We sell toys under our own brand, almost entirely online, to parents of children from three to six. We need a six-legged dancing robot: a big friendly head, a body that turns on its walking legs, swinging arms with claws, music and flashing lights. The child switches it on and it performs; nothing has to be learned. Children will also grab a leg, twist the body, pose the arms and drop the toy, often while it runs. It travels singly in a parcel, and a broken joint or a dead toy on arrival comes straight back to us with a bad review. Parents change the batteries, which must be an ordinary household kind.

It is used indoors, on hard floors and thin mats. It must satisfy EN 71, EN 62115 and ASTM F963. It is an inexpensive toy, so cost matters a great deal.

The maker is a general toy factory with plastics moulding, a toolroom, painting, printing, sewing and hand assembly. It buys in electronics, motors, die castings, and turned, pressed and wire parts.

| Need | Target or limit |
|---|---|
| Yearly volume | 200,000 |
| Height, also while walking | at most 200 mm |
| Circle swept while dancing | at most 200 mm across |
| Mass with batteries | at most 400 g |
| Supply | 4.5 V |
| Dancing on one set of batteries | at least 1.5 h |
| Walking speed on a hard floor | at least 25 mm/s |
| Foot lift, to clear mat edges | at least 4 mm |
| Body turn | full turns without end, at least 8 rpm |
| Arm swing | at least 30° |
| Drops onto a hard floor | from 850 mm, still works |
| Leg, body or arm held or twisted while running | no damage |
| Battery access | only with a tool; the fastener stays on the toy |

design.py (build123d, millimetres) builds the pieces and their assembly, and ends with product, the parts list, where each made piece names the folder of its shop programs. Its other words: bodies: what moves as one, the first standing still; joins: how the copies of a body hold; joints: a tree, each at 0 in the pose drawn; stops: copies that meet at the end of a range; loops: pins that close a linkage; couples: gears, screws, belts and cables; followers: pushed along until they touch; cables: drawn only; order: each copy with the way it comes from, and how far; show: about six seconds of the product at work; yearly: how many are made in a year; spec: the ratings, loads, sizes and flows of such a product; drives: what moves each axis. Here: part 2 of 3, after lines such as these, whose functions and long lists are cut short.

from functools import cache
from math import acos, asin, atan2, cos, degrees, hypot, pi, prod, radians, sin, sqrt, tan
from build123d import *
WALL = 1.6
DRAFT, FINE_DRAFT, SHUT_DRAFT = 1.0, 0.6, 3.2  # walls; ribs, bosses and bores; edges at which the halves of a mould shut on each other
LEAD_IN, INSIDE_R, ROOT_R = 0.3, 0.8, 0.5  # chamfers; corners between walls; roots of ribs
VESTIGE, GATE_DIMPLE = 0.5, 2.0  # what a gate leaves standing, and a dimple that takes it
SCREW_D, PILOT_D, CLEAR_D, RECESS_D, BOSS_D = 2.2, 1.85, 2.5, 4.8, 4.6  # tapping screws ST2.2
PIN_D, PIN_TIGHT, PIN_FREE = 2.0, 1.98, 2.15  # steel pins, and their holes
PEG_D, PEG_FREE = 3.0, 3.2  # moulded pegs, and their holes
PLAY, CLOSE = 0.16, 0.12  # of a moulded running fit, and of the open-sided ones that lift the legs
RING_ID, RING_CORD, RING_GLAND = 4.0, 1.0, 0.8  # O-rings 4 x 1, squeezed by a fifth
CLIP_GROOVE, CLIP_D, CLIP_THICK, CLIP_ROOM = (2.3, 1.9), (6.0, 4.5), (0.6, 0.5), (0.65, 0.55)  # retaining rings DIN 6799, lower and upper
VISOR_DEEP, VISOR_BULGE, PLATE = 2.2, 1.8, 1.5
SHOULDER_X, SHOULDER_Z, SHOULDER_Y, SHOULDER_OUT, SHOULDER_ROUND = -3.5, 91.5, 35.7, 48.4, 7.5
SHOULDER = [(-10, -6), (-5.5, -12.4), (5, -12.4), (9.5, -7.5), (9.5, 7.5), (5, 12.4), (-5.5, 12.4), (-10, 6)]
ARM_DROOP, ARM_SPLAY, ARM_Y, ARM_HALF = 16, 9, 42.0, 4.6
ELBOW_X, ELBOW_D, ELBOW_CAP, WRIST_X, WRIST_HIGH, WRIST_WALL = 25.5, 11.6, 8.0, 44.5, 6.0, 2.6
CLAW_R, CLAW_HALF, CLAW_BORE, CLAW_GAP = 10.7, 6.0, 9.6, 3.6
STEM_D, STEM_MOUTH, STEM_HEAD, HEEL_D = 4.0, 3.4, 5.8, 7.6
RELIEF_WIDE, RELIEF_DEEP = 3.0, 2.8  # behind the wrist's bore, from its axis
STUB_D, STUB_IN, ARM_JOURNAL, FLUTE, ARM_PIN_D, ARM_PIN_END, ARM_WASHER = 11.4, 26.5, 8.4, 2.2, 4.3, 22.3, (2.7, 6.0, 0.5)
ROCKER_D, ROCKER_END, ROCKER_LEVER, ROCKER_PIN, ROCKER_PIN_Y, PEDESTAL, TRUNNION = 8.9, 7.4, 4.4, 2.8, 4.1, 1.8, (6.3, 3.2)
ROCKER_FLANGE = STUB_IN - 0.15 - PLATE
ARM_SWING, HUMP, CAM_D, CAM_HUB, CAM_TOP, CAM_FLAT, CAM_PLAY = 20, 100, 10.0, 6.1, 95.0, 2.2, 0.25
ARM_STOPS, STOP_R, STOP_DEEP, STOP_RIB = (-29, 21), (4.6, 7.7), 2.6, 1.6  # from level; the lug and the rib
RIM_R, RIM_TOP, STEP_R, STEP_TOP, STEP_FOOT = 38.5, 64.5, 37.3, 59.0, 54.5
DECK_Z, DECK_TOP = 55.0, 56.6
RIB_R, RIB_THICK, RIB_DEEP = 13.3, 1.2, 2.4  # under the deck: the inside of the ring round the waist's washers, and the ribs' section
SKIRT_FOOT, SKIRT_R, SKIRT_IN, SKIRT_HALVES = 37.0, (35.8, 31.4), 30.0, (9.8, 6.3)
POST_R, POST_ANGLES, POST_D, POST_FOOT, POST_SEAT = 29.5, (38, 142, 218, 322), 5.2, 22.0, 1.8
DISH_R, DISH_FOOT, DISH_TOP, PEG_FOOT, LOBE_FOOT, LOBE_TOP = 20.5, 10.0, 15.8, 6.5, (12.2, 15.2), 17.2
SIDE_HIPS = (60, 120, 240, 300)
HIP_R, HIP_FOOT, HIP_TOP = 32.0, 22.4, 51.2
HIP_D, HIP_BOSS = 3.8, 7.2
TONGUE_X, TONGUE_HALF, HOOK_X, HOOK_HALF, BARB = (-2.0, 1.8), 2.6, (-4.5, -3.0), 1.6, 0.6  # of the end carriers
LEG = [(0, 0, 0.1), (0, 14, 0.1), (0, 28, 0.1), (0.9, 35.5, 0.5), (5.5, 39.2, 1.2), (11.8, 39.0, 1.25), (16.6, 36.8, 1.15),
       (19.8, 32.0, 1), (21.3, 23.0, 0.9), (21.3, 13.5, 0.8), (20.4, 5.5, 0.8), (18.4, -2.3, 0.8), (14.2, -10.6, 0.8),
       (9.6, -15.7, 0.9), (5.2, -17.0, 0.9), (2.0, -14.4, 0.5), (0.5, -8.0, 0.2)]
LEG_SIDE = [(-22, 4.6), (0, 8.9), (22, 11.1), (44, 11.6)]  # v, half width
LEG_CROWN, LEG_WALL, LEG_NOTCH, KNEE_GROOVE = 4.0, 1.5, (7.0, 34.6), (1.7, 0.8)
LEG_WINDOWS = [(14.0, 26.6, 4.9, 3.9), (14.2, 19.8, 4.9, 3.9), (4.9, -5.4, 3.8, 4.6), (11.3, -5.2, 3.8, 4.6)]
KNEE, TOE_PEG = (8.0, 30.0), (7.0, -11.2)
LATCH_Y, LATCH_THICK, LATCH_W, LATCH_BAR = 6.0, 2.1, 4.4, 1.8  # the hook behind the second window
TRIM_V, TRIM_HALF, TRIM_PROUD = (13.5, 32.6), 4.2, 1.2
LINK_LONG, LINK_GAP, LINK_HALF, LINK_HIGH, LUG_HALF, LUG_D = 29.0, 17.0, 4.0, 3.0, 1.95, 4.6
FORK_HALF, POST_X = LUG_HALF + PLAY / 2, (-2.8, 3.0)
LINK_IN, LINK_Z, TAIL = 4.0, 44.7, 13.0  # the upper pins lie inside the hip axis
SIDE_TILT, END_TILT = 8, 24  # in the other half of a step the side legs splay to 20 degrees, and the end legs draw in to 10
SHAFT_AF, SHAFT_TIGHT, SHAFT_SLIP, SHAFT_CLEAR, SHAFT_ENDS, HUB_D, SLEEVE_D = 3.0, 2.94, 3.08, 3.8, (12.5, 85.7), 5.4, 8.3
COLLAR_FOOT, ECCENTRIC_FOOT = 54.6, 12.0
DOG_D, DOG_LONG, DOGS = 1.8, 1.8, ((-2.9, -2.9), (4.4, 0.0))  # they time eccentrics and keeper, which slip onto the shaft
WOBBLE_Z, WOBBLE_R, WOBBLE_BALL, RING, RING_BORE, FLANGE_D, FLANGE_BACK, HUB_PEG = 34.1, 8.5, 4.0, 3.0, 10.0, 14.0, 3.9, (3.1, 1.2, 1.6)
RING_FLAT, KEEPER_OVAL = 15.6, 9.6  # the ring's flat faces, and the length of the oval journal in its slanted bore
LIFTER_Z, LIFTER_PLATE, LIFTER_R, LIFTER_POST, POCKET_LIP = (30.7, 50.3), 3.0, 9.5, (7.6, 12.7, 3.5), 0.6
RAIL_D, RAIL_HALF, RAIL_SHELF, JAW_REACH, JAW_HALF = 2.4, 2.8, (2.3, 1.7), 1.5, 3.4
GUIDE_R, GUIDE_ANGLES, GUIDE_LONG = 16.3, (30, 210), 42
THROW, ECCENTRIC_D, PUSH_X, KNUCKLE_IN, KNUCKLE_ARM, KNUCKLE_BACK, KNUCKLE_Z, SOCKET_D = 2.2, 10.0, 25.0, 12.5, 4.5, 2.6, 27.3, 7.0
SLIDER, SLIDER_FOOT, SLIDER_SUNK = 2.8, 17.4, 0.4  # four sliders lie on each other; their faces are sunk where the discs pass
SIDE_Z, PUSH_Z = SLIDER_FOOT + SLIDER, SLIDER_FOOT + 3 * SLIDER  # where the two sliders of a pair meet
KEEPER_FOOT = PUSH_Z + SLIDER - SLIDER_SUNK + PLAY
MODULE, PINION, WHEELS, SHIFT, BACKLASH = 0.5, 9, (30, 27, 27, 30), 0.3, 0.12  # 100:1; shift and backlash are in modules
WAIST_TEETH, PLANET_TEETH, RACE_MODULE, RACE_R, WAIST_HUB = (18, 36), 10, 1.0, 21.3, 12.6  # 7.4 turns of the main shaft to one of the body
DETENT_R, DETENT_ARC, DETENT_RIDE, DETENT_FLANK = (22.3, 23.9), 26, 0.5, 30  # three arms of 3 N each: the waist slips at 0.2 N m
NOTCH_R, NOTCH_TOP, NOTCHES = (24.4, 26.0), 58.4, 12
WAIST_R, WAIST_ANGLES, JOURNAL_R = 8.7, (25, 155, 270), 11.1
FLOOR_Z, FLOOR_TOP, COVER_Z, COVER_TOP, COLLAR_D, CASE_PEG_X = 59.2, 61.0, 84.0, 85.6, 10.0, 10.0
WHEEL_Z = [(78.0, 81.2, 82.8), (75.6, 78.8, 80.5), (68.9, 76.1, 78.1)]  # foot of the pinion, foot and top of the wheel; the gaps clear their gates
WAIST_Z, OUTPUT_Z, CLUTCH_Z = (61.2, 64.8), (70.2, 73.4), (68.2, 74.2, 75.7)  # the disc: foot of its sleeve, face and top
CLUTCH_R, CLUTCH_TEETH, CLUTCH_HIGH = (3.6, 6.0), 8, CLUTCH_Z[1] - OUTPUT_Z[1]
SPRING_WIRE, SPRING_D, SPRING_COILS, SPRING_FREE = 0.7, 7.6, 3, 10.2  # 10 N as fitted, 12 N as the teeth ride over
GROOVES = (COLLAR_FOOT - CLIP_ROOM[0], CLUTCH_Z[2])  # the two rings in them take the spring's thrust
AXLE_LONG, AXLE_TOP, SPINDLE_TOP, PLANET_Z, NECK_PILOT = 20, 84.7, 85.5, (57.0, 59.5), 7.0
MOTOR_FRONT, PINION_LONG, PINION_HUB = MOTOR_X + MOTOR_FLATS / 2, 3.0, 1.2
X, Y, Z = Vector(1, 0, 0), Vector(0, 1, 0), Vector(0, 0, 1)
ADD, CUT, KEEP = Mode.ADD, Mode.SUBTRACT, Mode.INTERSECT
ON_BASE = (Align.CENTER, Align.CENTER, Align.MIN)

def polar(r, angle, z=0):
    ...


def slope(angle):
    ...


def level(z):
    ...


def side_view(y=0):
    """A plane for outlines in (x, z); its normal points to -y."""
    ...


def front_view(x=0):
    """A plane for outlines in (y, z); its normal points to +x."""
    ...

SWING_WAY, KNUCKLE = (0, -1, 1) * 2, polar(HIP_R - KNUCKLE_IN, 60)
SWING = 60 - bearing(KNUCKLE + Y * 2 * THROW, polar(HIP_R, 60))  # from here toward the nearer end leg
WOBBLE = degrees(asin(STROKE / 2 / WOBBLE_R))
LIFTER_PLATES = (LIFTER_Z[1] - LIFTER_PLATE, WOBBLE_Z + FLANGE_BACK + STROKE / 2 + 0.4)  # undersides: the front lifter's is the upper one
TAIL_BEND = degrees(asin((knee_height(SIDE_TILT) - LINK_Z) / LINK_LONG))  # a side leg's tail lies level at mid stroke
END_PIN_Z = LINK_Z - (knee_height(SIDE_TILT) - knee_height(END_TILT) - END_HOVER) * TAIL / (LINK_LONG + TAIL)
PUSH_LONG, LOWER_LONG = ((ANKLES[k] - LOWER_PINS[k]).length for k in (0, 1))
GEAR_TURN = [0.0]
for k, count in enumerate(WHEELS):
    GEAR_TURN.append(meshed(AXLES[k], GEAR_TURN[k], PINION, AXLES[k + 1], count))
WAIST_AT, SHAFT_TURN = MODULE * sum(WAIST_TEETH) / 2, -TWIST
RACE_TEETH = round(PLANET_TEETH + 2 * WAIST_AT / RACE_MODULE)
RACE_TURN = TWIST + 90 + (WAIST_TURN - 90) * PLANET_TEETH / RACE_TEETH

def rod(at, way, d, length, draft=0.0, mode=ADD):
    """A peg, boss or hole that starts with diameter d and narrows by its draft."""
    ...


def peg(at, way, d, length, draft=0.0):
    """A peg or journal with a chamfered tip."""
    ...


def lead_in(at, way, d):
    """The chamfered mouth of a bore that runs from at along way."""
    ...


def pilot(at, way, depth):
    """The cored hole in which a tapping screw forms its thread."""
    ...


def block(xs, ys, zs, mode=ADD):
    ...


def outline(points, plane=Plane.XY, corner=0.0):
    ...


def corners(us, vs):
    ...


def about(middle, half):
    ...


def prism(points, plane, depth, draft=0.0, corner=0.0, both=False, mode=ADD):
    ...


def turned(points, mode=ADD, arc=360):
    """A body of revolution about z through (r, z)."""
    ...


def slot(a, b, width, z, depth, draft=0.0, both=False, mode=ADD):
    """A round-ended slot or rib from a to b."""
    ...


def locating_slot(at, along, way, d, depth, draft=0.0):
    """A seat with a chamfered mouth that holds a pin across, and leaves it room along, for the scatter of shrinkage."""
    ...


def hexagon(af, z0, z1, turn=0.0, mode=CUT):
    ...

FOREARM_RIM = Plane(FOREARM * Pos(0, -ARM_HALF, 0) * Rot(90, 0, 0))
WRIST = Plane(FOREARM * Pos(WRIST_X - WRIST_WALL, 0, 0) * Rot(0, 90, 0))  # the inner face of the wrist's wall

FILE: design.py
def arm_room(grow=0.0):
    """The hollow of shoulder and arm, open toward the body."""
    start = side_view(SHOULDER_Y - 3)
    with BuildPart() as room:
        with BuildSketch(start):
            add(outline(SHOULDER, corner=SHOULDER_ROUND))
            offset(amount=grow - WALL + 0.15)
        extrude(amount=SHOULDER_Y - 3 - SHOULDER_OUT + WALL - grow, taper=3)
        fillet(room.faces().sort_by(Axis.Y)[-1].edges(), INSIDE_R)
        with BuildPart() as pockets:
            for (a, b), (p, q) in (((11.2, ELBOW_X - 6.0), (3.6, 3.3)), ((ELBOW_X + 6.0, WRIST_X), (3.4, WRIST_HIGH - 1.2))):
                prism([(a - grow, -p - grow), (b + grow, -q - grow), (b + grow, q + grow), (a - grow, p + grow)], start, -22, DRAFT)
            split(bisect_by=FOREARM_RIM.offset(1.3 - grow - 2 * ARM_HALF))
            split(bisect_by=WRIST.offset(grow), keep=Keep.BOTTOM)
            fillet(pockets.edges().filter_by_position(Axis.Y, SHOULDER_Y - 2, SHOULDER_OUT + 9), INSIDE_R)
        with BuildPart() as elbow:
            rod((ELBOW_X, SHOULDER_Y - 3, 0), Y, ELBOW_D - 2.4 + 2 * grow, 22, DRAFT)
            split(bisect_by=FOREARM_RIM.offset(0.2 - grow - 2 * ARM_HALF))
            fillet(elbow.faces().sort_by(Axis.Y)[-1].edges(), INSIDE_R)
    return room.part


def wrist_bore(length):
    """It flares outward, so that a slide can leave it along x. The relief behind it lets the jaws spring over the claw's stem."""
    with BuildPart() as bore:
        way, flare = polar(1, ARM_SPLAY / 2), -ARM_SPLAY / 2 - FINE_DRAFT
        rod(WRIST.origin - way * 0.5, way, STEM_D + PLAY / 2, length, flare)
        start = Plane(origin=WRIST.origin - way, x_dir=-Z, z_dir=way)
        prism(corners(about(0, RELIEF_WIDE / 2), (0, RELIEF_DEEP)), start, length + 0.5, flare, INSIDE_R)
    return bore.part


def claw_slot():
    """A slot in the wrist's wall, through which the claw's stem snaps into its bore."""
    mouth = STEM_MOUTH / 2
    with BuildPart() as gap:
        prism([(-mouth, 0), (-mouth, -1.7), (-2.6, -ARM_HALF - 0.2), (2.6, -ARM_HALF - 0.2), (mouth, -1.7), (mouth, 0)], WRIST.offset(-0.5),
              WRIST_WALL + 1)
    return gap.part


def shoulder_windows():
    with BuildPart() as room:
        for end in (-1, 1):
            prism([(-2.6, end * 3.4), (2.0, end * 3.0), (1.2, end * 7.2), (-2.2, end * 7.6)], side_view(SHOULDER_OUT + 1), 3, corner=0.7)
    return room.part


def make_arm():
    """One moulding serves on both sides: it is symmetric about its own level."""
    with BuildPart() as arm:
        prism(SHOULDER, side_view(SHOULDER_Y), SHOULDER_Y - SHOULDER_OUT, 3.5, corner=SHOULDER_ROUND)
        fillet(arm.faces().sort_by(Axis.Y)[-1].edges(), 2.2)
        with BuildPart() as forearm:
            prism([(6, -5.0), (ELBOW_X, -4.5), (WRIST_X, -WRIST_HIGH), (WRIST_X, WRIST_HIGH), (ELBOW_X, 4.5), (6, 5.0)], FOREARM_RIM, -2 * ARM_HALF,
                  1.6)
            fillet(forearm.faces().sort_by(Axis(FOREARM_RIM.origin, FOREARM_RIM.z_dir))[0].edges(), 0.8)
            rod((ELBOW_X, SHOULDER_Y, 0), Y, ELBOW_D + 0.2, 18, DRAFT)
            split(bisect_by=FOREARM_RIM, keep=Keep.BOTTOM)
            split(bisect_by=FOREARM_RIM.offset(-2 * ARM_HALF - 1.2))
            with BuildPart():
                rod((ELBOW_X, ARM_Y + ARM_HALF, 0), Y, ELBOW_CAP + 0.1, 8, DRAFT)
                split(bisect_by=FOREARM_RIM.offset(-2 * ARM_HALF - 1.7))
        add(arm_room(), mode=CUT)
        root = SHOULDER_OUT - 1  # of the journal, which takes the knocks and the pull across
        peg((0, root, 0), -Y, ARM_JOURNAL + 2 * (root - SHOULDER_Y) * slope(FINE_DRAFT), root - STUB_IN + 0.1, FINE_DRAFT)
        prism(corners((-8.9, 8.4), about(0, STOP_RIB / 2)), side_view(SHOULDER_Y), SHOULDER_Y - SHOULDER_OUT + 1.2, -FINE_DRAFT)  # bears on the stub
        peg((0, STUB_IN, 0), -Y, ARM_PIN_D, STUB_IN - ARM_PIN_END)  # an O-ring grips it in the rocker
        pilot((0, ARM_PIN_END, 0), Y, 13)
        for angle in range(45, 360, 90):  # flutes core the journal out, and hold its grease
            start = Plane(origin=(0, STUB_IN - 0.1, 0), x_dir=X.rotate(Axis.Y, angle), z_dir=Y)
            prism(corners((ARM_PIN_D / 2 + 0.2, ARM_JOURNAL / 2 + 0.8), about(0, FLUTE / 2)), start, SHOULDER_OUT - WALL - STUB_IN + 0.1, FINE_DRAFT,
                  ROOT_R + 0.1, mode=CUT)
        prism(corners((WRIST_X - 8.6, WRIST_X - 4.6), about(0, 1.8)), side_view(ARM_Y + 3), -10, mode=CUT)
        add([shoulder_windows(), wrist_bore(WRIST_WALL + 1), claw_slot()], mode=CUT)
    return arm.part


def make_claw():
    """x along the wrist axis, origin in the middle of the ring."""
    tip, gap = CLAW_R + 3.4, CLAW_GAP / 2

    def jaws(inset, z=0.0):
        r = CLAW_R - inset
        with BuildSketch(level(z)) as sketch:
            with BuildLine():
                Polyline((0, r), (2.4 - inset * 0.25, r), (tip - 2.6 - inset * 0.7, 5.9 - inset * 0.75), (tip - inset, gap - 0.6),
                         (tip - inset, 0.6 - gap), (tip - 2.6 - inset * 0.7, inset * 0.75 - 5.9), (2.4 - inset * 0.25, -r), (0, -r))
                ThreePointArc((0, -r), (-r, 0), (0, r))
            make_face()
            fillet([v for v in sketch.vertices() if 1 < v.X < tip - inset - 1], 4.5 - inset)
        return sketch.sketch.face()

    with BuildPart() as claw:
        loft([jaws(0), jaws(CLAW_HALF * slope(DRAFT), CLAW_HALF)], ruled=True)
        loft([jaws(1.65, 0.8), jaws(1.55, CLAW_HALF)], ruled=True, mode=CUT)
        rod((0.6, 0, 0), Z, CLAW_BORE + 2.6, CLAW_HALF - 2, DRAFT)
        rod((0.6, 0, 0), Z, CLAW_BORE, CLAW_HALF, -DRAFT, mode=CUT)
        prism([(0, -gap - 1.6), (8, -gap - 0.6), (11, -gap), (tip + 1, -gap), (tip + 1, gap), (11, gap), (8, gap + 0.6), (0, gap + 1.6)], Plane.XY,
              CLAW_HALF + 1, -DRAFT, mode=CUT)
        mirror(about=Plane.XY)
        rod((-CLAW_R - 0.1, 0, 0), X, HEEL_D, 1.3)  # bears on the wrist
        rod((-CLAW_R, 0, 0), -X, STEM_D, WRIST_WALL + RING_GLAND + 0.1)
        rod((-CLAW_R - 0.1 - WRIST_WALL - RING_GLAND, 0, 0), -X, STEM_HEAD, 1.5, 20)  # squeezes an O-ring against the wall
    return claw.part


def make_rocker():
    """Runs on the arm's pin and, beside the cam, on a trunnion of the gear cover; y outward, pin toward +x. The arm slips in it at about 30 mN m."""
    face, seat, bore = ROCKER_FLANGE + PLATE, ARM_PIN_END + PLAY, TRUNNION[0] + PLAY
    with BuildPart() as rocker:
        rod((0, ROCKER_FLANGE, 0), Y, STUB_D - 0.4, PLATE)
        rod((0, ROCKER_FLANGE, 0), -Y, ROCKER_D + 0.1, ROCKER_FLANGE - ROCKER_END, FINE_DRAFT)
        rod((ROCKER_LEVER - 0.2, ROCKER_FLANGE, 0), -Y, ROCKER_PIN + 0.9, ROCKER_FLANGE - ROCKER_END, FINE_DRAFT)
        rod((ROCKER_LEVER, ROCKER_END, 0), -Y, ROCKER_PIN, ROCKER_END - ROCKER_PIN_Y)
        rod((ROCKER_LEVER, ROCKER_PIN_Y, 0), -Y, ROCKER_PIN, ROCKER_PIN_Y - CAM_HUB / 2 - 0.25, 35)  # finds the cam's groove
        rod((0, ROCKER_END, 0), Y, bore, seat - ROCKER_END, FINE_DRAFT, mode=CUT)
        rod((0, ROCKER_END, 0), -Y, bore, ROCKER_END, -FINE_DRAFT, mode=CUT)  # trunnion and washer pass the pin
        rod((0, seat, 0), Y, ARM_PIN_D + PLAY, face - seat, mode=CUT)
        rod((0, face, 0), -Y, ARM_PIN_D + 2 * RING_GLAND, 1.5 * RING_CORD, mode=CUT)
    return rocker.part

# Chassis and bottom plate; the front leg points along +x

def make_chassis():
    wall = RIM_R - STEP_R + 0.4
    with BuildPart() as chassis:
        turned([(0, DECK_Z), (SKIRT_R[0], DECK_Z), (SKIRT_R[0], STEP_FOOT), (STEP_R - 0.08, STEP_FOOT), (STEP_R, STEP_TOP), (RIM_R - 0.1, STEP_TOP),
                (RIM_R, RIM_TOP),
                (RIM_R - wall, RIM_TOP), (RIM_R - wall - 0.1, STEP_TOP + 1.4), (STEP_R - wall, STEP_TOP + 1.4), (STEP_R - wall - 0.1, DECK_TOP),
                (0, DECK_TOP)])
        add(deck_ribs())
        fillet(chassis.edges(Select.LAST).filter_by_position(Axis.Z, *about(DECK_Z, 0.1)), ROOT_R)
        with PolarLocations(0, 6, 30):
            add(skirt())
            add(skirt_pocket(), mode=CUT)
        for angle in SIDE_HIPS:
            rod(polar(HIP_R, angle, DECK_Z), -Z, HIP_BOSS, DECK_Z - HIP_TOP, DRAFT)
            rod(polar(HIP_R, angle, HIP_TOP), Z, HIP_D + PLAY + 0.04, DECK_Z - HIP_TOP + 0.3, FINE_DRAFT, mode=CUT)
            lead_in(polar(HIP_R, angle, HIP_TOP), Z, HIP_D + PLAY + 0.04)
        for turn in (0, 180):  # the front and the rear carrier snap in; their hooks are let go from above
            hip = Plane(Rot(0, 0, turn) * Pos(HIP_R, 0, DECK_Z))
            prism(corners((HOOK_X[0] - 1.6, TONGUE_X[1] + 1.6), about(0, TONGUE_HALF + 1.5)), hip, HIP_TOP - DECK_Z, DRAFT, corner=1.5)
            prism(corners((TONGUE_X[0] - 0.06, TONGUE_X[1] + 0.06), about(0, TONGUE_HALF + 0.06)), hip, 4, both=True, mode=CUT)
            prism(corners((HOOK_X[0] - 0.06, 0), about(0, HOOK_HALF + 0.15)), hip, 4, both=True, mode=CUT)
            prism(corners((HOOK_X[0] - BARB - 0.6, 0), about(0, HOOK_HALF + 0.15)), hip, WALL, mode=CUT)
        for angle in POST_ANGLES:
            rod(polar(POST_R, angle, POST_FOOT), Z, POST_D, DECK_TOP - POST_FOOT, -FINE_DRAFT)
            rod(polar(POST_R, angle, DECK_TOP), -Z, 3.0, DECK_TOP - POST_FOOT - 9.5, FINE_DRAFT, mode=CUT)
            pilot(polar(POST_R, angle, POST_FOOT), Z, 8.2)
        for at in guides():
            rod(at + Z * DECK_Z, -Z, BOSS_D, 2.5)
            rod(at + Z * DECK_TOP, -Z, PIN_TIGHT, 5, mode=CUT)
        rod((0, 0, DECK_Z), Z, 2 * JOURNAL_R + PLAY, WALL, mode=CUT)
        lead_in((0, 0, DECK_TOP), -Z, 2 * JOURNAL_R + PLAY)
        with BuildPart():  # the waist race lies inside this wall, with its noses in the notches
            turned(corners(NOTCH_R, (DECK_TOP, NOTCH_TOP)))
            with PolarLocations(0, NOTCHES):
                add(detent_nose(), mode=CUT)
    return chassis.part


def deck_ribs():
    """A ring, and spokes from it to the hips, the skirts and the posts: they keep the body from tilting on the main shaft."""
    middle = RIB_R + RIB_THICK / 2
    spokes = [(polar(middle, angle), polar(SKIRT_IN + RIB_THICK / 2, angle)) for angle in (*range(0, 360, 90), *SIDE_HIPS)]
    spokes += [(at, polar(POST_R, angle)) for at, angle in zip(guides(), POST_ANGLES)]
    with BuildPart() as ribs:
        rod((0, 0, DECK_Z), -Z, 2 * (RIB_R + RIB_THICK), RIB_DEEP, FINE_DRAFT)
        for a, b in spokes:
            along = Plane(origin=a + Z * DECK_Z, x_dir=b - a, z_dir=-Z)
            prism(corners((0, (b - a).length), about(0, RIB_THICK / 2)), along, RIB_DEEP, FINE_DRAFT)
        rod((0, 0, DECK_Z), -Z, 2 * RIB_R, RIB_DEEP, -FINE_DRAFT, mode=CUT)
    return ribs.part


@cache
def detent_nose():
    """A nose of the waist race, and the notch that it lies in."""
    tip, half = NOTCH_R[0] + DETENT_RIDE, 0.3 + (NOTCH_R[0] + DETENT_RIDE - DETENT_R[1] + 0.2) / slope(DETENT_FLANK)
    with BuildPart() as nose:
        prism([(DETENT_R[1] - 0.2, -half), (tip, -0.3), (tip, 0.3), (DETENT_R[1] - 0.2, half)], level(DECK_TOP), FLOOR_Z - DECK_TOP)
    return nose.part


def make_waist_race():
    """The gearbox rides on it, and the planet runs round inside it. If the body is held or twisted, its noses click round the chassis."""
    z, past = (DECK_TOP, FLOOR_Z), 6
    with BuildPart() as race:
        turned(corners((0, NOTCH_R[0] - PLAY / 2), z))
        block(about(0, RACE_R), (NOTCH_R[0] - VESTIGE - 0.2, NOTCH_R[1]), z, mode=CUT)  # a flat for the gate
        with BuildPart(mode=CUT) as gap:  # frees an arm
            turned(corners((RACE_R, NOTCH_R[0]), z), arc=DETENT_ARC + past + 3)
            turned(corners(DETENT_R, z), mode=CUT, arc=DETENT_ARC + past)
        for angle in (120, 240):
            add(Rot(0, 0, angle) * gap.part, mode=CUT)
        with PolarLocations(0, 3, DETENT_ARC):
            add(detent_nose())
        extrude(teeth(RACE_TEETH, SHIFT, DECK_TOP, RACE_TURN + DETENT_ARC, RACE_MODULE, inside=True), FLOOR_Z - DECK_TOP, dir=Z, mode=CUT)
    return race.part


def guides():
    return [polar(GUIDE_R, a) for angle in GUIDE_ANGLES for a in (angle, 180 - angle)]


@cache
def skirt():
    with BuildPart() as tab:
        turned([(-SKIRT_IN, DECK_Z), (-SKIRT_IN - 0.2, SKIRT_FOOT - 1), (-SKIRT_R[1], SKIRT_FOOT - 1), (-SKIRT_R[0], STEP_FOOT),
                (-SKIRT_R[0], DECK_Z)])
        top, foot = SKIRT_HALVES
        with BuildSketch(front_view(20)):
            add(outline([(-top, DECK_Z + 5), (-foot, SKIRT_FOOT), (foot, SKIRT_FOOT), (top, DECK_Z + 5)], corner=1.5))
        extrude(amount=20, mode=KEEP)
    return tab.part


@cache
def skirt_pocket():
    """Cores a skirt out from above."""
    with BuildPart() as pocket:
        turned([(-SKIRT_IN - 1.3, DECK_TOP), (-SKIRT_IN - 1.45, DECK_Z - 6), (-SKIRT_IN - 2.9, DECK_Z - 6), (1.3 - SKIRT_R[0], DECK_TOP)])
        prism([(-7.6, DECK_TOP), (-6.4, DECK_Z - 7), (6.4, DECK_Z - 7), (7.6, DECK_TOP)], front_view(20), 20, mode=KEEP)
    return pocket.part


def lobe_outline(hip, post, inset=0.0):
    """A lobe of the bottom plate joins a hip and a post to the dish."""
    spread = 1 if hip > post else -1
    points = [polar(DISH_R - 6, hip + 14 * spread), polar(HIP_R + 3.6, hip + 6.2 * spread), polar(POST_R + 4.2, post - 7 * spread),
              polar(DISH_R - 6, post - 22 * spread)]
    with BuildSketch(level(DISH_TOP)) as sketch:
        add(outline([(p.X, p.Y) for p in points], corner=3))
        if inset:
            offset(amount=-inset)
    return sketch.sketch

def make_bottom_plate():
    hub, boss = ECCENTRIC_FOOT, SLIDER_FOOT - 0.4

    def bowl(rise):
        low, high = LOBE_FOOT
        turned([(0, low + rise), (DISH_R - 4, low + rise), (HIP_R + 6, high + rise), (HIP_R + 6, SKIRT_FOOT), (0, SKIRT_FOOT)], mode=KEEP)

    with BuildPart() as plate:
        for hip, post in zip(SIDE_HIPS, POST_ANGLES):
            with BuildPart():
                extrude(lobe_outline(hip, post), LOBE_TOP - DISH_TOP, taper=DRAFT)
                extrude(lobe_outline(hip, post), DISH_FOOT - DISH_TOP, taper=DRAFT)
                with BuildPart(mode=CUT):
                    extrude(Pos(0, 0, 3) * lobe_outline(hip, post, 1.4), -10, taper=DRAFT)
                    bowl(1.4)
                    rod((0, 0, DISH_FOOT), Z, 2 * DISH_R + 0.7, 12, DRAFT, mode=CUT)
                slot(polar(HIP_R, hip), polar(POST_R, post), 1.6, DISH_TOP - 1.4, 7, FINE_DRAFT)
                for at, d, top in ((polar(HIP_R, hip, DISH_TOP), HIP_BOSS, HIP_FOOT), (polar(POST_R, post, DISH_TOP), POST_D + 2.6, POST_FOOT + POST_SEAT)):
                    rod(at, Z, d, top - DISH_TOP, DRAFT)
                    rod(at, -Z, d, 2.9)
                bowl(0)
        with BuildPart() as dish:
            rod((0, 0, DISH_TOP), -Z, 2 * DISH_R, DISH_TOP - DISH_FOOT, 6)
            fillet(dish.edges().sort_by(Axis.Z)[0], 3)
        with BuildPart(mode=CUT) as hollow:
            rod((0, 0, DISH_TOP + 4), -Z, 2 * (DISH_R - WALL + 0.4), DISH_TOP + 4 - DISH_FOOT - WALL, 6)
            fillet(hollow.edges().sort_by(Axis.Z)[0], 1.4)
        rod((0, 0, DISH_FOOT), -Z, 4.4, DISH_FOOT - PEG_FOOT, DRAFT)
        rod((0, 0, DISH_FOOT + 1), Z, HUB_D + 3.2, boss - DISH_FOOT - 1, DRAFT)
        rod((0, 0, hub), Z, HUB_D + 0.08, 7, -FINE_DRAFT, mode=CUT)  # lower bearing of the main shaft; its floor takes the legs' thrust
        lead_in((0, 0, boss), -Z, HUB_D + 0.2)
        rod((0, 0, hub), -Z, 2.0, hub - PEG_FOOT - 1.4, DRAFT, mode=CUT)
        for at in guides():  # these steady the guide pins, and the sliders lie on them
            slot(at * 0.98, at * 1.03, BOSS_D, DISH_FOOT + WALL - 0.2, SLIDER_FOOT - DISH_FOOT - WALL + 0.2, FINE_DRAFT)
            locating_slot(at + Z * SLIDER_FOOT, at, -Z, PIN_FREE, SLIDER_FOOT - DISH_FOOT - WALL, FINE_DRAFT)
        for angle in SIDE_HIPS:
            rod(polar(HIP_R, angle, HIP_FOOT), -Z, HIP_D + PLAY + 0.04, HIP_FOOT - DISH_TOP - 0.6, FINE_DRAFT, mode=CUT)
            lead_in(polar(HIP_R, angle, HIP_FOOT), -Z, HIP_D + PLAY + 0.04)
        for angle in POST_ANGLES:  # four radial slots centre the plate on the posts
            locating_slot(polar(POST_R, angle, POST_FOOT + POST_SEAT), polar(1, angle), -Z, POST_D + 0.15, POST_SEAT)
            rod(polar(POST_R, angle, POST_FOOT), -Z, CLEAR_D, 3, mode=CUT)
            rod(polar(POST_R, angle, POST_FOOT - WALL), -Z, RECESS_D - 0.2, 10, -DRAFT, mode=CUT)
    return plate.part


# Legs: x outward, z up, origin where the knee groove meets the inner edge

def leg_outline(inset, crown=0.0):
    points = []
    for before, (u, v, share), after in zip([LEG[-1], *LEG], LEG, [*LEG[1:], LEG[0]]):
        inward = Vector(after[1] - before[1], before[0] - after[0]).normalized() * (inset + crown * share)
        points.append((u + inward.X, v + inward.Y))
    return points


def leg_half_width(v):
    """On the cubic through the points of LEG_SIDE."""
    return sum(half * prod((v - other) / (at - other) for other, _ in LEG_SIDE if other != at) for at, half in LEG_SIDE)


@cache
def leg_body(inset=0.0):
    """The +y half of a leg, crowned toward its side."""
    widest, steps = LEG_SIDE[-1][1], [0, *(hypot(b[0] - a[0], b[1] - a[1]) for a, b in zip(LEG, [*LEG[1:], LEG[0]]))]
    sections = []
    for y in (0, 4, 8, 12):
        crown = LEG_CROWN * (0.12 * y / widest + 0.88 * (y / widest) ** 2)
        points = [(u, y, v) for u, v in leg_outline(inset * (1 + 0.012 * y), crown)]
        sections.append(Wire([Edge.make_spline(points, periodic=True, parameters=[sum(steps[:k + 1]) for k in range(len(steps))])]))
    with BuildPart() as body:
        add(Solid.make_loft(sections))
        with BuildSketch(front_view(-5)):
            with BuildLine():
                side = Spline([(half - inset, v) for v, half in LEG_SIDE])
                Polyline(side @ 1, (-1, LEG_SIDE[-1][0]), (-1, LEG_SIDE[0][0]), side @ 0)
            make_face()
        extrude(amount=32, mode=KEEP)
    return body.part


@cache
def leg_openings():
    """The open back, the notch for the upper link and the window of the trim strip."""
    u, v = LEG_NOTCH
    with BuildPart() as room:
        prism([(-3, 2.6), (3, 2.6), (3, v - 4), (u, v), (u, 43), (-3, 43)], side_view(), -12, SHUT_DRAFT)
        with BuildSketch(front_view(-5)):
            with BuildLine():
                side = Spline([(half - LEG_WALL - 0.7, v) for v, half in LEG_SIDE])
                Polyline(side @ 1, (-1, LEG_SIDE[-1][0]), (-1, LEG_SIDE[0][0]), side @ 0)
            make_face()
        extrude(amount=32, mode=KEEP)
        prism(corners((17.4, 26), (TRIM_V[0] + 1.2, TRIM_V[1] - 1.8)), side_view(), -TRIM_HALF + 0.3, SHUT_DRAFT)
    return room.part


def lower_pivot():
    return KNEE[0] - LINK_GAP * sin(radians(SIDE_TILT)), KNEE[1] - LINK_GAP * cos(radians(SIDE_TILT))


def latch_taper(side):
    """Inside the wall the hook narrows toward its tip, and so do the rooms above it and behind the bar."""
    u, v, _, high = LEG_WINDOWS[1]
    root, long = leg_half_width(v) - LEG_WALL, 2 * leg_half_width(v)
    lean = long * slope(SHUT_DRAFT)
    with BuildPart() as room:
        foot = v - high - LATCH_THICK if side > 0 else v - high / 2 + 0.06
        loft([outline(corners(about(u, LATCH_W / 2 - k * lean), (foot + k * lean, v + high / 2 - 0.2 - k * lean)), side_view(root - k * long))
              for k in (-0.03, 1)], ruled=True)
    return room.part


def latch_room(side):
    """The second window runs on inward, to the face that catches."""
    u, v, wide, high = LEG_WINDOWS[1]
    window = corners(about(u, wide / 2), about(v, high / 2))
    with BuildPart() as room:
        prism(window, side_view(12), 12 + side * LATCH_Y + PLAY * (side > 0), FINE_DRAFT)
        add(latch_taper(side), mode=KEEP)
        prism(window, side_view(12), 12 - leg_half_width(v) + LEG_WALL + 0.4, FINE_DRAFT, corner=0.5)
    return room.part


def latch(side):
    """The left half has a hook, and the right half the bar that it catches; a blade through the window lets it go."""
    u, v, wide, high = LEG_WINDOWS[1]
    edge, root, tip = v - high / 2, leg_half_width(v) - 0.9, -LATCH_Y - 2.6
    with BuildPart() as piece:
        if side > 0:
            prism(corners(about(u, LATCH_W), (edge - LATCH_THICK, edge + BARB + 0.5)), side_view(root), root - tip, FINE_DRAFT)
            add(latch_taper(side), mode=KEEP)
            prism([(tip, edge - 0.2), (-LATCH_Y - 0.5, edge + BARB + 0.4), (tip, edge + 2)], front_view(u), LATCH_W, both=True, mode=CUT)
        else:
            prism(corners(about(u, wide / 2 + 1.3), (edge + 0.28, edge + 0.28 + LATCH_BAR)), side_view(root), root - LATCH_Y + LATCH_BAR, FINE_DRAFT)
            add(leg_body(LEG_WALL / 2), mode=KEEP)
    return piece.part


def leg_half(side):
    """The left half has the pegs on which the links turn; their ends lie in the right half."""
    with BuildPart() as half:
        add(leg_body())
        wide, deep = KNEE_GROOVE
        with BuildPart(mode=CUT):
            prism(corners((-3, 25), about(0, wide / 2 - 0.1)), side_view(), -12, -DRAFT)
            add(leg_body(deep), mode=CUT)
        with BuildPart(mode=CUT):
            add(leg_body(LEG_WALL))
            with BuildPart(mode=CUT):  # the wall steps in behind the groove
                prism(corners((-3, 25), about(0, wide / 2 + 0.9)), side_view(), -12, -DRAFT)
                add(leg_body(deep + 1.2), mode=CUT)
        add(leg_openings(), mode=CUT)
        for (u, v), start in ((KNEE, LINK_HALF + 0.15), (lower_pivot(), LINK_HALF + 0.15), (TOE_PEG, 2.2)):
            rod((u, start, v), Y, 4.4 if side > 0 else 5.4, leg_half_width(v) - start - 0.8, -FINE_DRAFT)
            if side > 0:
                peg((u, start, v), -Y, PEG_D + 0.08, start + leg_half_width(v) - 2.3 - (v > 0), FINE_DRAFT)
            else:
                rod((u, start, v), Y, PEG_D + 0.12 - 4 * start * slope(FINE_DRAFT), leg_half_width(v) - start - 1.6, FINE_DRAFT, mode=CUT)
        add(latch(side))
        add(latch_room(side), mode=CUT)
        for u, v, wide, high in [LEG_WINDOWS[0], *LEG_WINDOWS[2:]]:
            prism(corners(about(u, wide / 2), about(v, high / 2)), side_view(leg_half_width(v) - 2.6), -5, corner=0.5, mode=CUT)
        if side < 0:
            mirror(about=Plane.XZ, mode=Mode.REPLACE)
    return half.part


def make_left_leg_half():
    return leg_half(1)


def make_right_leg_half():
    return leg_half(-1)


def make_leg_trim():
    """A notch at each end grips the leg's wall."""
    front = Edge.make_spline(leg_outline(0)[5:11])

    def along(inset, v0, v1, count=2):
        points = []
        for k in range(count):
            t = front.param_at_point(front.closest_points(Edge.make_line((0, v0 + (v1 - v0) * k / (count - 1)),
                                                                         (30, v0 + (v1 - v0) * k / (count - 1))))[0])
            points.append(front @ t + (front % t).rotate(Axis.Z, -90) * inset)
        return points

    def section(y, bevel):
        inset = abs(y) * slope(DRAFT)
        low, high = TRIM_V[0] + inset + bevel, TRIM_V[1] - inset - bevel
        with BuildSketch(side_view(y)) as sketch:
            with BuildLine():
                face = Spline(along(inset + bevel - TRIM_PROUD, low, high, 5))
                back = Spline(along(LEG_WALL + 1.7 - inset, low + 0.2, high - 0.3, 5))
                for end, edge, sign in ((0, low, 1), (1, high, -1)):
                    root = edge + sign * (1.4 + 0.8 * end - bevel)
                    Polyline(face @ end, *along(-0.05 - inset, edge, root), *along(LEG_WALL + 0.7 + inset, root, edge + sign * 0.25), back @ end)
            make_face()
        return sketch.sketch

    with BuildPart() as trim:
        half = TRIM_HALF - 0.45
        loft([section(y, bevel) for y, bevel in ((-half, 0.4), (0.6 - half, 0), (0, 0), (half - 0.6, 0), (half, 0.4))], ruled=True)
    return trim.part


# Links: x outward from the inner pin

def tail_place():
    """The middle of the jaws; x runs along the tail, toward the link's pin."""
    return Rot(0, TAIL_BEND, 0) * Pos(-TAIL, 0, 0)


def jaw_gap(half=LINK_HALF):
    with BuildPart() as gap:
        with BuildSketch(side_view()):
            SlotCenterPoint((-2.6, 0), (0.4, 0), RAIL_D + CLOSE)
        extrude(amount=half, both=True)
    return tail_place() * gap.part


def link(long, fork, tail=False):
    """A channel, open below, with a fork at its inner pin and an eye for the leg's peg. A tail grows out of both cheeks of the fork."""
    crotch, tip, rise = -LINK_HIGH - 0.6, -TAIL - JAW_REACH, tail_place().position.Z
    with BuildPart() as bar:
        with BuildSketch(side_view()):
            SlotCenterPoint((long / 2, 0), (long, 0), 2 * LINK_HIGH)
        extrude(amount=LINK_HALF, both=True)
        if tail:
            with BuildPart():
                prism([(0, -LINK_HIGH), (4 - TAIL, -LINK_HIGH), (1 - TAIL, rise - JAW_HALF), (tip, rise - JAW_HALF + 1), (tip, rise + JAW_HALF - 0.8),
                       (1 - TAIL, rise + JAW_HALF), (3 - TAIL, rise + JAW_HALF), (crotch - 1.5, LINK_HIGH), (0, LINK_HIGH)], side_view(), LINK_HALF, both=True)
                half = [(1, LINK_HALF + 2.2), (3.4 - TAIL, 2.0), (tip + 0.05, 2.0)]
                prism(half + [(x, -y) for x, y in half[::-1]], Plane.XY, 5, FINE_DRAFT, both=True, mode=KEEP)
            add(jaw_gap(), mode=CUT)
        half = [(fork, FORK_HALF), (crotch, FORK_HALF), (crotch - 3.4, 0.5)]
        prism(half + [(x, -y) for x, y in half[::-1]], Plane.XY, 5, both=True, mode=CUT)
        with BuildPart(mode=CUT) as channel:
            prism(corners((fork + 1.5, long - 3.2), about(0, LINK_HALF - 1.4)), level(-LINK_HIGH), 2 * LINK_HIGH - 1.5, DRAFT)
            fillet(channel.edges().group_by(Axis.Z)[1] + channel.edges().group_by(Axis.Z)[-1], INSIDE_R)
        rod((0, -LINK_HALF, 0), Y, PIN_TIGHT, 2 * LINK_HALF, mode=CUT)
        rod((long, -LINK_HALF, 0), Y, PEG_FREE, 2 * LINK_HALF, mode=CUT)
    return bar.part


def make_upper_link():
    return link(LINK_LONG, LINK_IN + POST_X[1] + 1.4, tail=True)


def make_lower_link():
    """Of a side leg. Its fork slides on the carrier, and its pin lies further in than the upper one, on a knuckle"""
    return link(LOWER_LONG, KNUCKLE_IN - KNUCKLE_ARM + POST_X[1] + 1.0)


def make_push_link():
    """Lower link of the front and the rear leg; a slider pushes it."""
    return link(PUSH_LONG, 4.5)


def lug(z):
    with BuildSketch(side_view()) as sketch:
        SlotCenterPoint((-LINK_IN / 2 - 0.3, z), (-LINK_IN, z), LUG_D)
        with Locations((-LINK_IN, z)):
            Circle(PIN_FREE / 2, mode=CUT)
    extrude(sketch.sketch, LUG_HALF, both=True)


def make_side_carrier():
    """An upright post with a journal at each end; x outward. It swings freely with its leg, and carries no drive."""
    roof = KNUCKLE_Z + LUG_D / 2 + PLAY
    with BuildPart() as post:
        rod((0, 0, HIP_FOOT - 3.8), Z, HIP_D, DECK_Z - HIP_FOOT + 3.8)
        chamfer(post.edges().filter_by(GeomType.CIRCLE), LEAD_IN)
        foot, top, reach = HIP_FOOT + PLAY / 2, HIP_TOP - PLAY / 2, KNUCKLE_ARM - KNUCKLE_IN - 1
        prism([(POST_X[1], foot), (POST_X[1], top), (POST_X[0], top), (POST_X[0], roof + 3.4), (reach, roof + 2), (reach, roof),
               (-HIP_D / 2 - 0.05, roof), (-HIP_D / 2 - 0.05, foot)], side_view(), LUG_HALF, both=True)  # its arm keeps the knuckle down
        lug(LINK_Z)
    return post.part


def make_knuckle():
    """Swivels in a side slider, and takes the pin of a lower link; x outward from its journal."""
    shoulder, r = SIDE_Z + SLIDER, LUG_D / 2
    with BuildPart() as knuckle:
        with BuildSketch(side_view()):
            Polygon((-KNUCKLE_BACK, shoulder), (3.0, shoulder), (KNUCKLE_ARM + r, KNUCKLE_Z - r), (KNUCKLE_ARM + r, KNUCKLE_Z + r), (0, KNUCKLE_Z + r),
                    (-KNUCKLE_BACK, KNUCKLE_Z - 1), align=None)
            fillet(vertices().sort_by(Axis.X)[-2:], r - 0.3)
            with Locations((KNUCKLE_ARM, KNUCKLE_Z)):
                Circle(PIN_FREE / 2, mode=CUT)
        extrude(amount=LUG_HALF, both=True)
        peg((0, 0, shoulder), -Z, HIP_D, 2 * SLIDER - 0.3)
    return knuckle.part


def make_end_carrier():
    """Hangs in the chassis by its tongue and a hook; z = 0 at the pin."""
    shoulder, ledge, top = (z - END_PIN_Z for z in (HIP_TOP, DECK_Z + PLAY, DECK_TOP))
    back, front = HOOK_X
    with BuildPart() as post:
        block(TONGUE_X, about(0, TONGUE_HALF), (shoulder, top - 0.3))
        chamfer(post.faces().sort_by(Axis.Z)[-1].edges(), LEAD_IN)
        block((TONGUE_X[0], 2.7), about(0, TONGUE_HALF + 0.8), (shoulder - 1.4, shoulder))
        block((TONGUE_X[0], 2.7), about(0, LUG_HALF), (0, shoulder))
        lug(0)
        prism([(back, 1.6), (front, 1.6), (front, top + 0.3), (back + 0.3, top + 0.3), (back - BARB, ledge + 0.3), (back - BARB, ledge),
               (back, ledge)], side_view(), HOOK_HALF, both=True)
    return post.part


# Leg drive, greased. Each turn of the main shaft in the chassis is one step of each tripod: four eccentric discs push four sliders out
# and in, which tilt the end legs and swing and splay the side legs; a quarter turn apart from them the wobble ring works the two lifters.

def yoke(half, wide):
    """A slider's plate, from half of its outline; it moves along x, with its window about the origin and its underside at z = 0."""
    sweep, window = ECCENTRIC_D / 2 + 2 * THROW + 0.3, (ECCENTRIC_D + PLAY) / 2
    prism(half + [(u, -v) for u, v in half[::-1]], Plane.XY, SLIDER, corner=0.8)
    for z in (0, SLIDER - SLIDER_SUNK):
        block(about(0, sweep), about(0, wide), (z, z + SLIDER_SUNK), mode=CUT)
    prism(corners(about(0, window), about(0, window + THROW + 0.2)), Plane.XY, SLIDER, corner=2.5, mode=CUT)


def make_slider():
    """Works an end leg, and runs between the guide pins. The rear one lies upside down under the front one."""
    guide = guides()[0]
    edge, end, bulge = guide.Y - (PIN_D + PLAY) / 2, guide.X + THROW + 0.7, ECCENTRIC_D / 2 + THROW + 3
    with BuildPart() as slider:
        yoke([(-end, edge), (-10.4, edge), (-8, bulge), (8, bulge), (10.4, edge), (end, edge), (PUSH_X - 3.4, LUG_HALF), (PUSH_X, LUG_HALF)], bulge + 1)
        prism(corners(about(PUSH_X, LUG_D / 2), (-LUG_D / 2, SLIDER)), side_view(), LUG_HALF, corner=1.2, both=True)
        rod((PUSH_X, -LINK_HALF, 0), Y, PIN_FREE, 2 * LINK_HALF, mode=CUT)
        prism(corners((-end + 2.4, -12.2), about(0, edge - 2.4)), Plane.XY, SLIDER, corner=0.8, mode=CUT)
    return slider.part


def make_side_slider():
    """Works the two legs of one side, and runs between the guide pins. The right one lies upside down under the left one."""
    guide, socket, sunk = guides()[0], KNUCKLE.Y + THROW, SLIDER_SUNK
    edge, end, inner = guide.X - (PIN_D + PLAY) / 2, guide.Y + THROW + 0.5, KNUCKLE.X - SOCKET_D / 2 + 0.3
    with BuildPart() as slider:
        yoke([(-end, edge), (socket, edge), (socket, inner), (end + 2, inner - 3)], ECCENTRIC_D / 2 + THROW + 0.5)
        for side in (-1, 1):
            at = Vector(socket, side * KNUCKLE.X, sunk)
            rod(at, Z, SOCKET_D, SLIDER - sunk, FINE_DRAFT)
            rod(at, -Z, SOCKET_D, SLIDER + sunk, FINE_DRAFT)
            rod(at + Z * (SLIDER - sunk), -Z, HIP_D + PLAY, 2 * SLIDER, mode=CUT)
            for end in (-1, 1):
                lead_in(at + Z * (end * SLIDER - sunk), Z * -end, HIP_D + PLAY)
    return slider.part


def slip_bore(foot, top):
    hexagon(SHAFT_SLIP, foot, top)
    lead_in((0, 0, top), -Z, SHAFT_AF + 0.3)


def make_eccentric():
    """Works the two end sliders."""
    with BuildPart() as eccentric:
        rod((THROW, 0, PUSH_Z), Z, ECCENTRIC_D, KEEPER_FOOT - PUSH_Z)
        rod((-THROW, 0, PUSH_Z), -Z, ECCENTRIC_D, SLIDER)
        slip_bore(PUSH_Z - SLIDER, KEEPER_FOOT)
        for at, z, way in zip(DOGS, (PUSH_Z - SLIDER, KEEPER_FOOT), (Z, -Z)):
            rod((*at, z), way, DOG_D + PLAY, DOG_LONG + 0.1, mode=CUT)
    return eccentric.part


def make_side_eccentric():
    """Works the two side sliders. Its journal is the foot of the main shaft, and stands on the floor of its bearing."""
    with BuildPart() as eccentric:
        for side in (-1, 1):
            rod((0, -side * THROW, SIDE_Z), Z * side, ECCENTRIC_D, SLIDER)
        peg((0, 0, SLIDER_FOOT), -Z, HUB_D + 0.05, SLIDER_FOOT - ECCENTRIC_FOOT, FINE_DRAFT)
        peg((*DOGS[0], SIDE_Z + SLIDER), Z, DOG_D, DOG_LONG + 0.1 - VESTIGE)  # gated at its tip, which stands clear in its hole
        slip_bore(ECCENTRIC_FOOT, SIDE_Z + SLIDER)
    return eccentric.part


def wobble_face(side):
    """The slanted face above the wobble ring, or the one below it."""
    return Plane(Pos(0, 0, WOBBLE_Z) * Rot(-WOBBLE, 0, 0)).offset(side * (RING + CLOSE) / 2)


def hub_pegs():
    x, y, _ = HUB_PEG
    return [Vector(side * x, y, wobble_face(1).origin.Z - y * slope(WOBBLE)) for side in (-1, 1)]


def make_keeper():
    """The wobble ring runs on its slanted face and round its journal, and its rim keeps the sliders down. Its pegs fit the hub one way only."""
    with BuildPart() as keeper:
        rod((0, 0, KEEPER_FOOT), Z, FLANGE_D + 0.1, 8, FINE_DRAFT)
        split(bisect_by=wobble_face(-1), keep=Keep.BOTTOM)
        with BuildPart():
            with BuildSketch(level(WOBBLE_Z - RING)):
                Ellipse(KEEPER_OVAL / 2, (RING_BORE * cos(radians(WOBBLE)) - RING * sin(radians(WOBBLE)) - PLAY) / 2 + 0.03)
            extrude(amount=2 * RING, taper=FINE_DRAFT)
            split(bisect_by=wobble_face(1), keep=Keep.BOTTOM)
        with BuildPart(mode=CUT):
            turned([(2.8, KEEPER_FOOT), (5.7, KEEPER_FOOT), (5.6, WOBBLE_Z), (2.9, WOBBLE_Z)])
            split(bisect_by=wobble_face(-1).offset(-1.4), keep=Keep.BOTTOM)
            rod((*DOGS[1], KEEPER_FOOT), Z, 3.6, 6, -DRAFT, mode=CUT)
        peg((*DOGS[1], KEEPER_FOOT), -Z, DOG_D, DOG_LONG)
        for at in hub_pegs():
            peg(at - Z * 0.5, Z, HUB_PEG[2] + 0.04, 2.8)
        hexagon(SHAFT_SLIP, KEEPER_FOOT, WOBBLE_Z + RING)
    return keeper.part


def make_wobble_hub():
    """Holds the wobble ring down on the keeper. Its sleeve ends under the gear case's collar."""
    back, top = WOBBLE_Z + FLANGE_BACK, COLLAR_FOOT - 0.2
    with BuildPart() as hub:
        rod((0, 0, back), -Z, FLANGE_D, 5, FINE_DRAFT)
        split(bisect_by=wobble_face(1))
        rod((0, 0, back), Z, SLEEVE_D, top - back, FINE_DRAFT)
        for at in hub_pegs():
            rod(at - Z * 0.5, Z, HUB_PEG[2], 3.2, mode=CUT)
        rod((0, 0, top), -Z, CLIP_D[0] + 0.5, CLIP_ROOM[0] + 0.15, mode=CUT)
        rod((0, 0, top), -Z, SHAFT_CLEAR + 0.1, top - back - 4.5, FINE_DRAFT, mode=CUT)
        slip_bore(WOBBLE_Z, back + 4.5)
    return hub.part


def make_wobble_ring():
    """Rocks without turning; its two balls lie in the lifters' pockets."""
    with BuildPart() as ring:
        Cylinder(FLANGE_D / 2, RING)
        for end in (-1, 1):
            rod((end * WOBBLE_R, 0, 0), X * -end, RING - 0.1, WOBBLE_R - FLANGE_D / 2 + 0.5)
            with Locations((end * WOBBLE_R, 0, 0)):
                Sphere(WOBBLE_BALL / 2, rotation=(0, 90, 0))
        block(about(0, WOBBLE_R + 1.2), about(0, FLANGE_D), about(0, RING), mode=KEEP)
        for side in (-1, 1):  # the faces run on into the balls, where the rims of keeper and hub pass
            rod((0, 0, side * RING / 2), Z * side, RING_FLAT, WOBBLE_BALL / 2, -DRAFT, mode=CUT)
        Cylinder(RING_BORE / 2, RING, mode=CUT)
    return ring.part


def rail_places():
    """The middle of each rail of the front lifter, x outward; a side leg's rail lies square to the middle of its swing."""
    places = []
    for k in (0, 2, 4):
        turn = SWING_WAY[k] * SWING / 2
        places.append(Rot(0, 0, 60 * k) * Pos(HIP_R, 0, LINK_Z) * Rot(0, 0, turn) * Pos(-(LINK_IN + TAIL) * cos(radians(turn)), 0, 0))
    return places


def ball_pocket(reach):
    """Open toward -y, from where the ring's ball is slid in; each lifter stops the ring one way round."""
    with BuildPart() as pocket:
        with BuildSketch(front_view(LIFTER_POST[0] - 0.5)):
            SlotCenterPoint((-reach / 2, WOBBLE_Z), (0, WOBBLE_Z), WOBBLE_BALL + CLOSE)
        extrude(amount=WOBBLE_R + 1.9 - LIFTER_POST[0])
    return pocket.part


def lifter(rear):
    """Lifts an end leg and two side legs by the tails of their links, and is drawn at the front. Its long bush stands beside the ball's pocket."""
    (foot, top), (inner, outer, wide), (shelf, thick), guide = LIFTER_Z, LIFTER_POST, RAIL_SHELF, guides()[0]
    way = -1 if rear else 1  # from the rails to the plate
    face, fork, root = LIFTER_PLATES[rear] + LIFTER_PLATE * rear, Vector(guide.X, -guide.Y), Vector(inner, -1)
    head = [(-shelf, RAIL_HALF), (-shelf, -RAIL_HALF), (-shelf - 2.2, 0.3 - RAIL_HALF), (-shelf - 2.2, RAIL_HALF - 0.3)]
    with BuildPart() as piece:
        with BuildSketch(level(face)) as plate:
            Circle(LIFTER_R)
            for at in rail_places():
                a, b, c, d = ((at * Pos(*corner, -LINK_Z)).position for corner in head)
                across = (d - c).normalized() * (LIFTER_R - 3)
                add(outline([(p.X, p.Y) for p in (a, b, c, -across, across, d)]))
            SlotCenterPoint((fork + root) / 2, fork, BOSS_D)
            with Locations(fork):  # this eye only keeps it from turning
                SlotCenterToCenter(0.5, BOSS_D, rotation=90)
                SlotCenterToCenter(0.5, PIN_FREE, rotation=90, mode=CUT)
            with Locations((-inner - 1.7, wide / 2 - POCKET_LIP / 2)):  # passes the other lifter's post
                Rectangle(4, wide + POCKET_LIP + 1.4, mode=CUT)
            Circle(SLEEVE_D / 2 + 0.3, mode=CUT)
        extrude(plate.sketch, way * LIFTER_PLATE)
        for at in rail_places():
            prism(head, Plane(at * Pos(0, 0, face - LINK_Z)), LINK_Z - way * RAIL_D / 2 - face, FINE_DRAFT)
            prism(corners((-shelf - 0.5, 0), about(0, RAIL_HALF - 0.1)), Plane(at), thick / 2, both=True)
            rod((at * Pos(0, -RAIL_HALF, 0)).position, Plane(at).y_dir, RAIL_D, 2 * RAIL_HALF)
        grow = (face - WOBBLE_Z) * slope(FINE_DRAFT)
        prism(corners((inner - grow, outer), (-POCKET_LIP - grow, wide + grow)), level(face), foot - face, FINE_DRAFT)
        for end in (foot, top):
            slot((outer - 1.3, wide), guide, 2.4, face, end - face, FINE_DRAFT)
            rod(guide + Z * face, Z * (1 if end > face else -1), BOSS_D + 0.1, abs(end - face), FINE_DRAFT)
        rod(guide + Z * foot, Z, PIN_FREE, top - foot, mode=CUT)
        lead_in(guide + Z * top, -Z, PIN_FREE)
        add(ball_pocket(WOBBLE_BALL), mode=CUT)
        if rear:
            mirror(about=Plane.YZ, mode=Mode.REPLACE)
    return piece.part


def make_front_lifter():
    return lifter(False)


def make_rear_lifter():
    return lifter(True)


def make_main_shaft():
    with BuildPart() as shaft:
        hexagon(SHAFT_AF, *SHAFT_ENDS, mode=ADD)
        for z, d, wide in zip(GROOVES, CLIP_GROOVE, CLIP_ROOM):
            turned(corners((d / 2, SHAFT_AF), (z, z + wide)), mode=CUT)
    return shaft.part


# Gearbox

def teeth(count, shift, z, turn=0.0, module=MODULE, inside=False):
    """Involute outline, 20 degrees, with a tooth at the angle turn; inside: the room within an internal gear, with a gap there."""
    pitch, angle, (above, below, backlash) = module * count / 2, radians(20), (1.15, 0.75, -BACKLASH) if inside else (0.9, 1.1, BACKLASH)
    base, tip, root = pitch * cos(angle), pitch + module * (above + shift), pitch - module * (below - shift)

    def half(r):
        roll = acos(min(base / r, 1))
        return degrees(module * (pi / 2 + 2 * shift * tan(angle) - backlash) / (2 * pitch) + tan(angle) - angle - tan(roll) + roll)

    start = max(base, root)
    radii = [start + (tip - start) * share for share in (0, 0.25, 0.6, 1)]
    edges = []
    for k in range(count):
        at, step = turn + 360 * k / count, 360 / count
        edges += [Edge.make_spline([polar(r, at + side * half(r), z) for r in radii]) for side in (-1, 1)]
        edges.append(Edge.make_line(polar(tip, at - half(tip), z), polar(tip, at + half(tip), z)))
        gap = [(start, at + half(start)), (root, at + half(start)), (root, at + step - half(start)), (start, at + step - half(start))]
        edges += [Edge.make_line(polar(*a, z), polar(*b, z)) for a, b in zip(gap, gap[1:]) if a != b]
    return Face(Wire(edges))


def compound_wheel(stage):
    """A wheel with the next stage's pinion under it; z = 0 at the foot of the pinion."""
    foot, middle, top = WHEEL_Z[stage]
    with BuildPart() as wheel:
        extrude(teeth(PINION, SHIFT, 0), middle - foot, dir=Z)
        extrude(teeth(WHEELS[stage], -SHIFT, middle - foot), top - middle, dir=Z)
        rod((0, 0, 0), Z, PIN_FREE, top - foot, mode=CUT)
        lead_in((0, 0, 0), Z, PIN_D)
    return wheel.part


def make_first_wheel():
    return compound_wheel(0)


def make_second_wheel():
    return compound_wheel(1)


def make_third_wheel():
    return compound_wheel(2)


def make_motor_pinion():
    with BuildPart() as pinion:
        extrude(teeth(PINION, SHIFT, 0), PINION_LONG, dir=Z)
        rod((0, 0, 0), Z, PIN_D - 0.06, PINION_LONG, mode=CUT)
    return pinion.part


def ratchet(z, way, turn):
    """Face teeth of the overload clutch; their flanks of 45 degrees slip either way."""
    flank = CLUTCH_HIGH / 2
    for k in range(CLUTCH_TEETH):
        angle = turn + 360 * k / CLUTCH_TEETH
        halves = [r * tan(pi / CLUTCH_TEETH / 2) - 0.02 for r in CLUTCH_R]
        faces = [outline([(-h - flank, z), (h + flank, z), (h - flank, z + way * CLUTCH_HIGH), (flank - h, z + way * CLUTCH_HIGH)],
                         Plane(origin=polar(r, angle), x_dir=polar(1, angle + 90), z_dir=polar(1, angle))).face() for r, h in zip(CLUTCH_R, halves)]
        loft(faces, ruled=True)


def make_output_wheel():
    """Turns and slides on the clutch disc's sleeve; the spring presses it up into the disc's teeth."""
    foot, top = OUTPUT_Z
    with BuildPart() as wheel:
        extrude(teeth(WHEELS[3], -SHIFT, foot), top - foot, dir=Z)
        ratchet(top, 1, 180 / CLUTCH_TEETH)
        rod((0, 0, foot), Z, HUB_D + PLAY, top - foot, mode=CUT)
        lead_in((0, 0, top), -Z, HUB_D + PLAY)
    return wheel.part


def make_clutch_disc():
    foot, face, top = CLUTCH_Z
    with BuildPart() as disc:
        rod((0, 0, face), Z, 2 * CLUTCH_R[1] + 0.6, top - face)
        peg((0, 0, face), -Z, HUB_D, face - foot, FINE_DRAFT)
        ratchet(face, -1, GEAR_TURN[4] - SHAFT_TURN)
        hexagon(SHAFT_TIGHT, foot, top)
        lead_in((0, 0, foot), Z, SHAFT_AF + 0.2)
    return disc.part


def make_clutch_spring():
    with BuildPart() as spring:
        Cylinder(SPRING_D / 2, OUTPUT_Z[0] - WAIST_Z[1], align=ON_BASE)
        Cylinder(SPRING_D / 2 - SPRING_WIRE, OUTPUT_Z[0] - WAIST_Z[1], align=ON_BASE, mode=CUT)
    return spring.part


def make_waist_pinion():
    """Its hub is the middle bearing of the main shaft."""
    with BuildPart() as pinion:
        extrude(teeth(WAIST_TEETH[0], 0, WAIST_Z[0]), WAIST_Z[1] - WAIST_Z[0], dir=Z)
        peg((0, 0, WAIST_Z[0]), -Z, 7.0, WAIST_Z[0] - COLLAR_FOOT, DRAFT)
        rod((0, 0, WAIST_Z[1]), Z, HUB_D + 0.4, PINION_HUB)
        hexagon(SHAFT_TIGHT, COLLAR_FOOT, WAIST_Z[1] + PINION_HUB)
        lead_in((0, 0, COLLAR_FOOT), Z, SHAFT_AF)
    return pinion.part


def make_waist_wheel():
    """Under the gearbox's floor its planet runs in the chassis's race, and turns the body round."""
    foot, top = PLANET_Z
    with BuildPart() as wheel:
        extrude(teeth(WAIST_TEETH[1], 0, WAIST_Z[0]), WAIST_Z[1] - WAIST_Z[0], dir=Z)
        rod((0, 0, WAIST_Z[0]), -Z, WAIST_HUB, WAIST_Z[0] - top, FINE_DRAFT)
        extrude(teeth(PLANET_TEETH, SHIFT, foot, module=RACE_MODULE), top - foot, dir=Z)
        turned([(1.7, WAIST_Z[1]), (1.8, WAIST_Z[0]), (4.2, WAIST_Z[0]), (4.3, WAIST_Z[0] + 1.6), (6.8, WAIST_Z[0] + 1.6), (6.9, WAIST_Z[1])],
               mode=CUT)
        rod((0, 0, foot), Z, 4.6, top - foot, DRAFT, mode=CUT)
        rod((0, 0, WAIST_Z[1]), Z, 3.4, COVER_Z - 0.3 - WAIST_Z[1], FINE_DRAFT)
        peg((0, 0, COVER_Z - 0.3), Z, PIN_D, SPINDLE_TOP - COVER_Z + 0.3)
    return wheel.part

def arm_rise(angle):
    """Height of a rocker's pin on the arm cam: a hump that reaches HUMP degrees to each side."""
    low, high = (ROCKER_LEVER * sin(radians(a)) for a in (-ARM_SWING, ARM_SWING))
    return SHOULDER_Z + low + (high - low) * cos(radians(90 * min(abs(angle) / HUMP, 1))) ** 2


def cam_wall(side, gap):
    """All that lies beyond one wall of the cam's groove, for 9 mm: below the rocker's pin, or above it."""
    rings = []
    for r in (CAM_HUB / 2 - 0.1, CAM_D / 2 + 0.4):
        points = []
        for angle in range(-180, 180, 10):
            climb = atan2(arm_rise(angle + 1) - arm_rise(angle - 1), r * radians(2))
            points.append(polar(r, angle - side * degrees(gap * sin(climb) / r), arm_rise(angle) + side * gap * cos(climb)))
        rings.append(Edge.make_spline(points, periodic=True, parameters=list(range(37))))
    return Solid.extrude(Face.make_surface_from_curves(*rings), Z * 9 * side)


def cam_key(grow):
    """The room above the groove, behind the flat that clocks the cap."""
    with BuildPart() as room:
        block((-CAM_D, -CAM_FLAT - grow), about(0, CAM_D), (arm_rise(180) + ROCKER_PIN / 2 + CAM_PLAY + 0.4 + grow, CAM_TOP + 1))
    return room.part


def make_arm_cam():
    """Its hump lifts the arms in turn. Its hub is the top bearing of the main shaft, and stands on the upper retaining ring."""
    foot, hub = COVER_TOP + 0.3, GROOVES[1] + CLIP_THICK[1]
    with BuildPart() as cam:
        add(cam_wall(-1, ROCKER_PIN / 2))
        split(bisect_by=level(foot))
        rod((0, 0, foot - 1), Z, CAM_D, 9, FINE_DRAFT, mode=KEEP)
        peg((0, 0, foot), Z, CAM_HUB + 0.1, CAM_TOP - foot, FINE_DRAFT)
        add(cam_key(0), mode=CUT)
        rod((0, 0, foot), -Z, HUB_D + 1.8, foot - COVER_TOP)  # rests on the cover
        rod((0, 0, foot), -Z, HUB_D - 0.2, foot - hub, FINE_DRAFT)
        hexagon(SHAFT_TIGHT, hub, foot, SHAFT_TURN)
        lead_in((0, 0, hub), Z, SHAFT_AF + 0.2)
        pilot((0, 0, CAM_TOP), -Z, CAM_TOP - foot)
    return cam.part
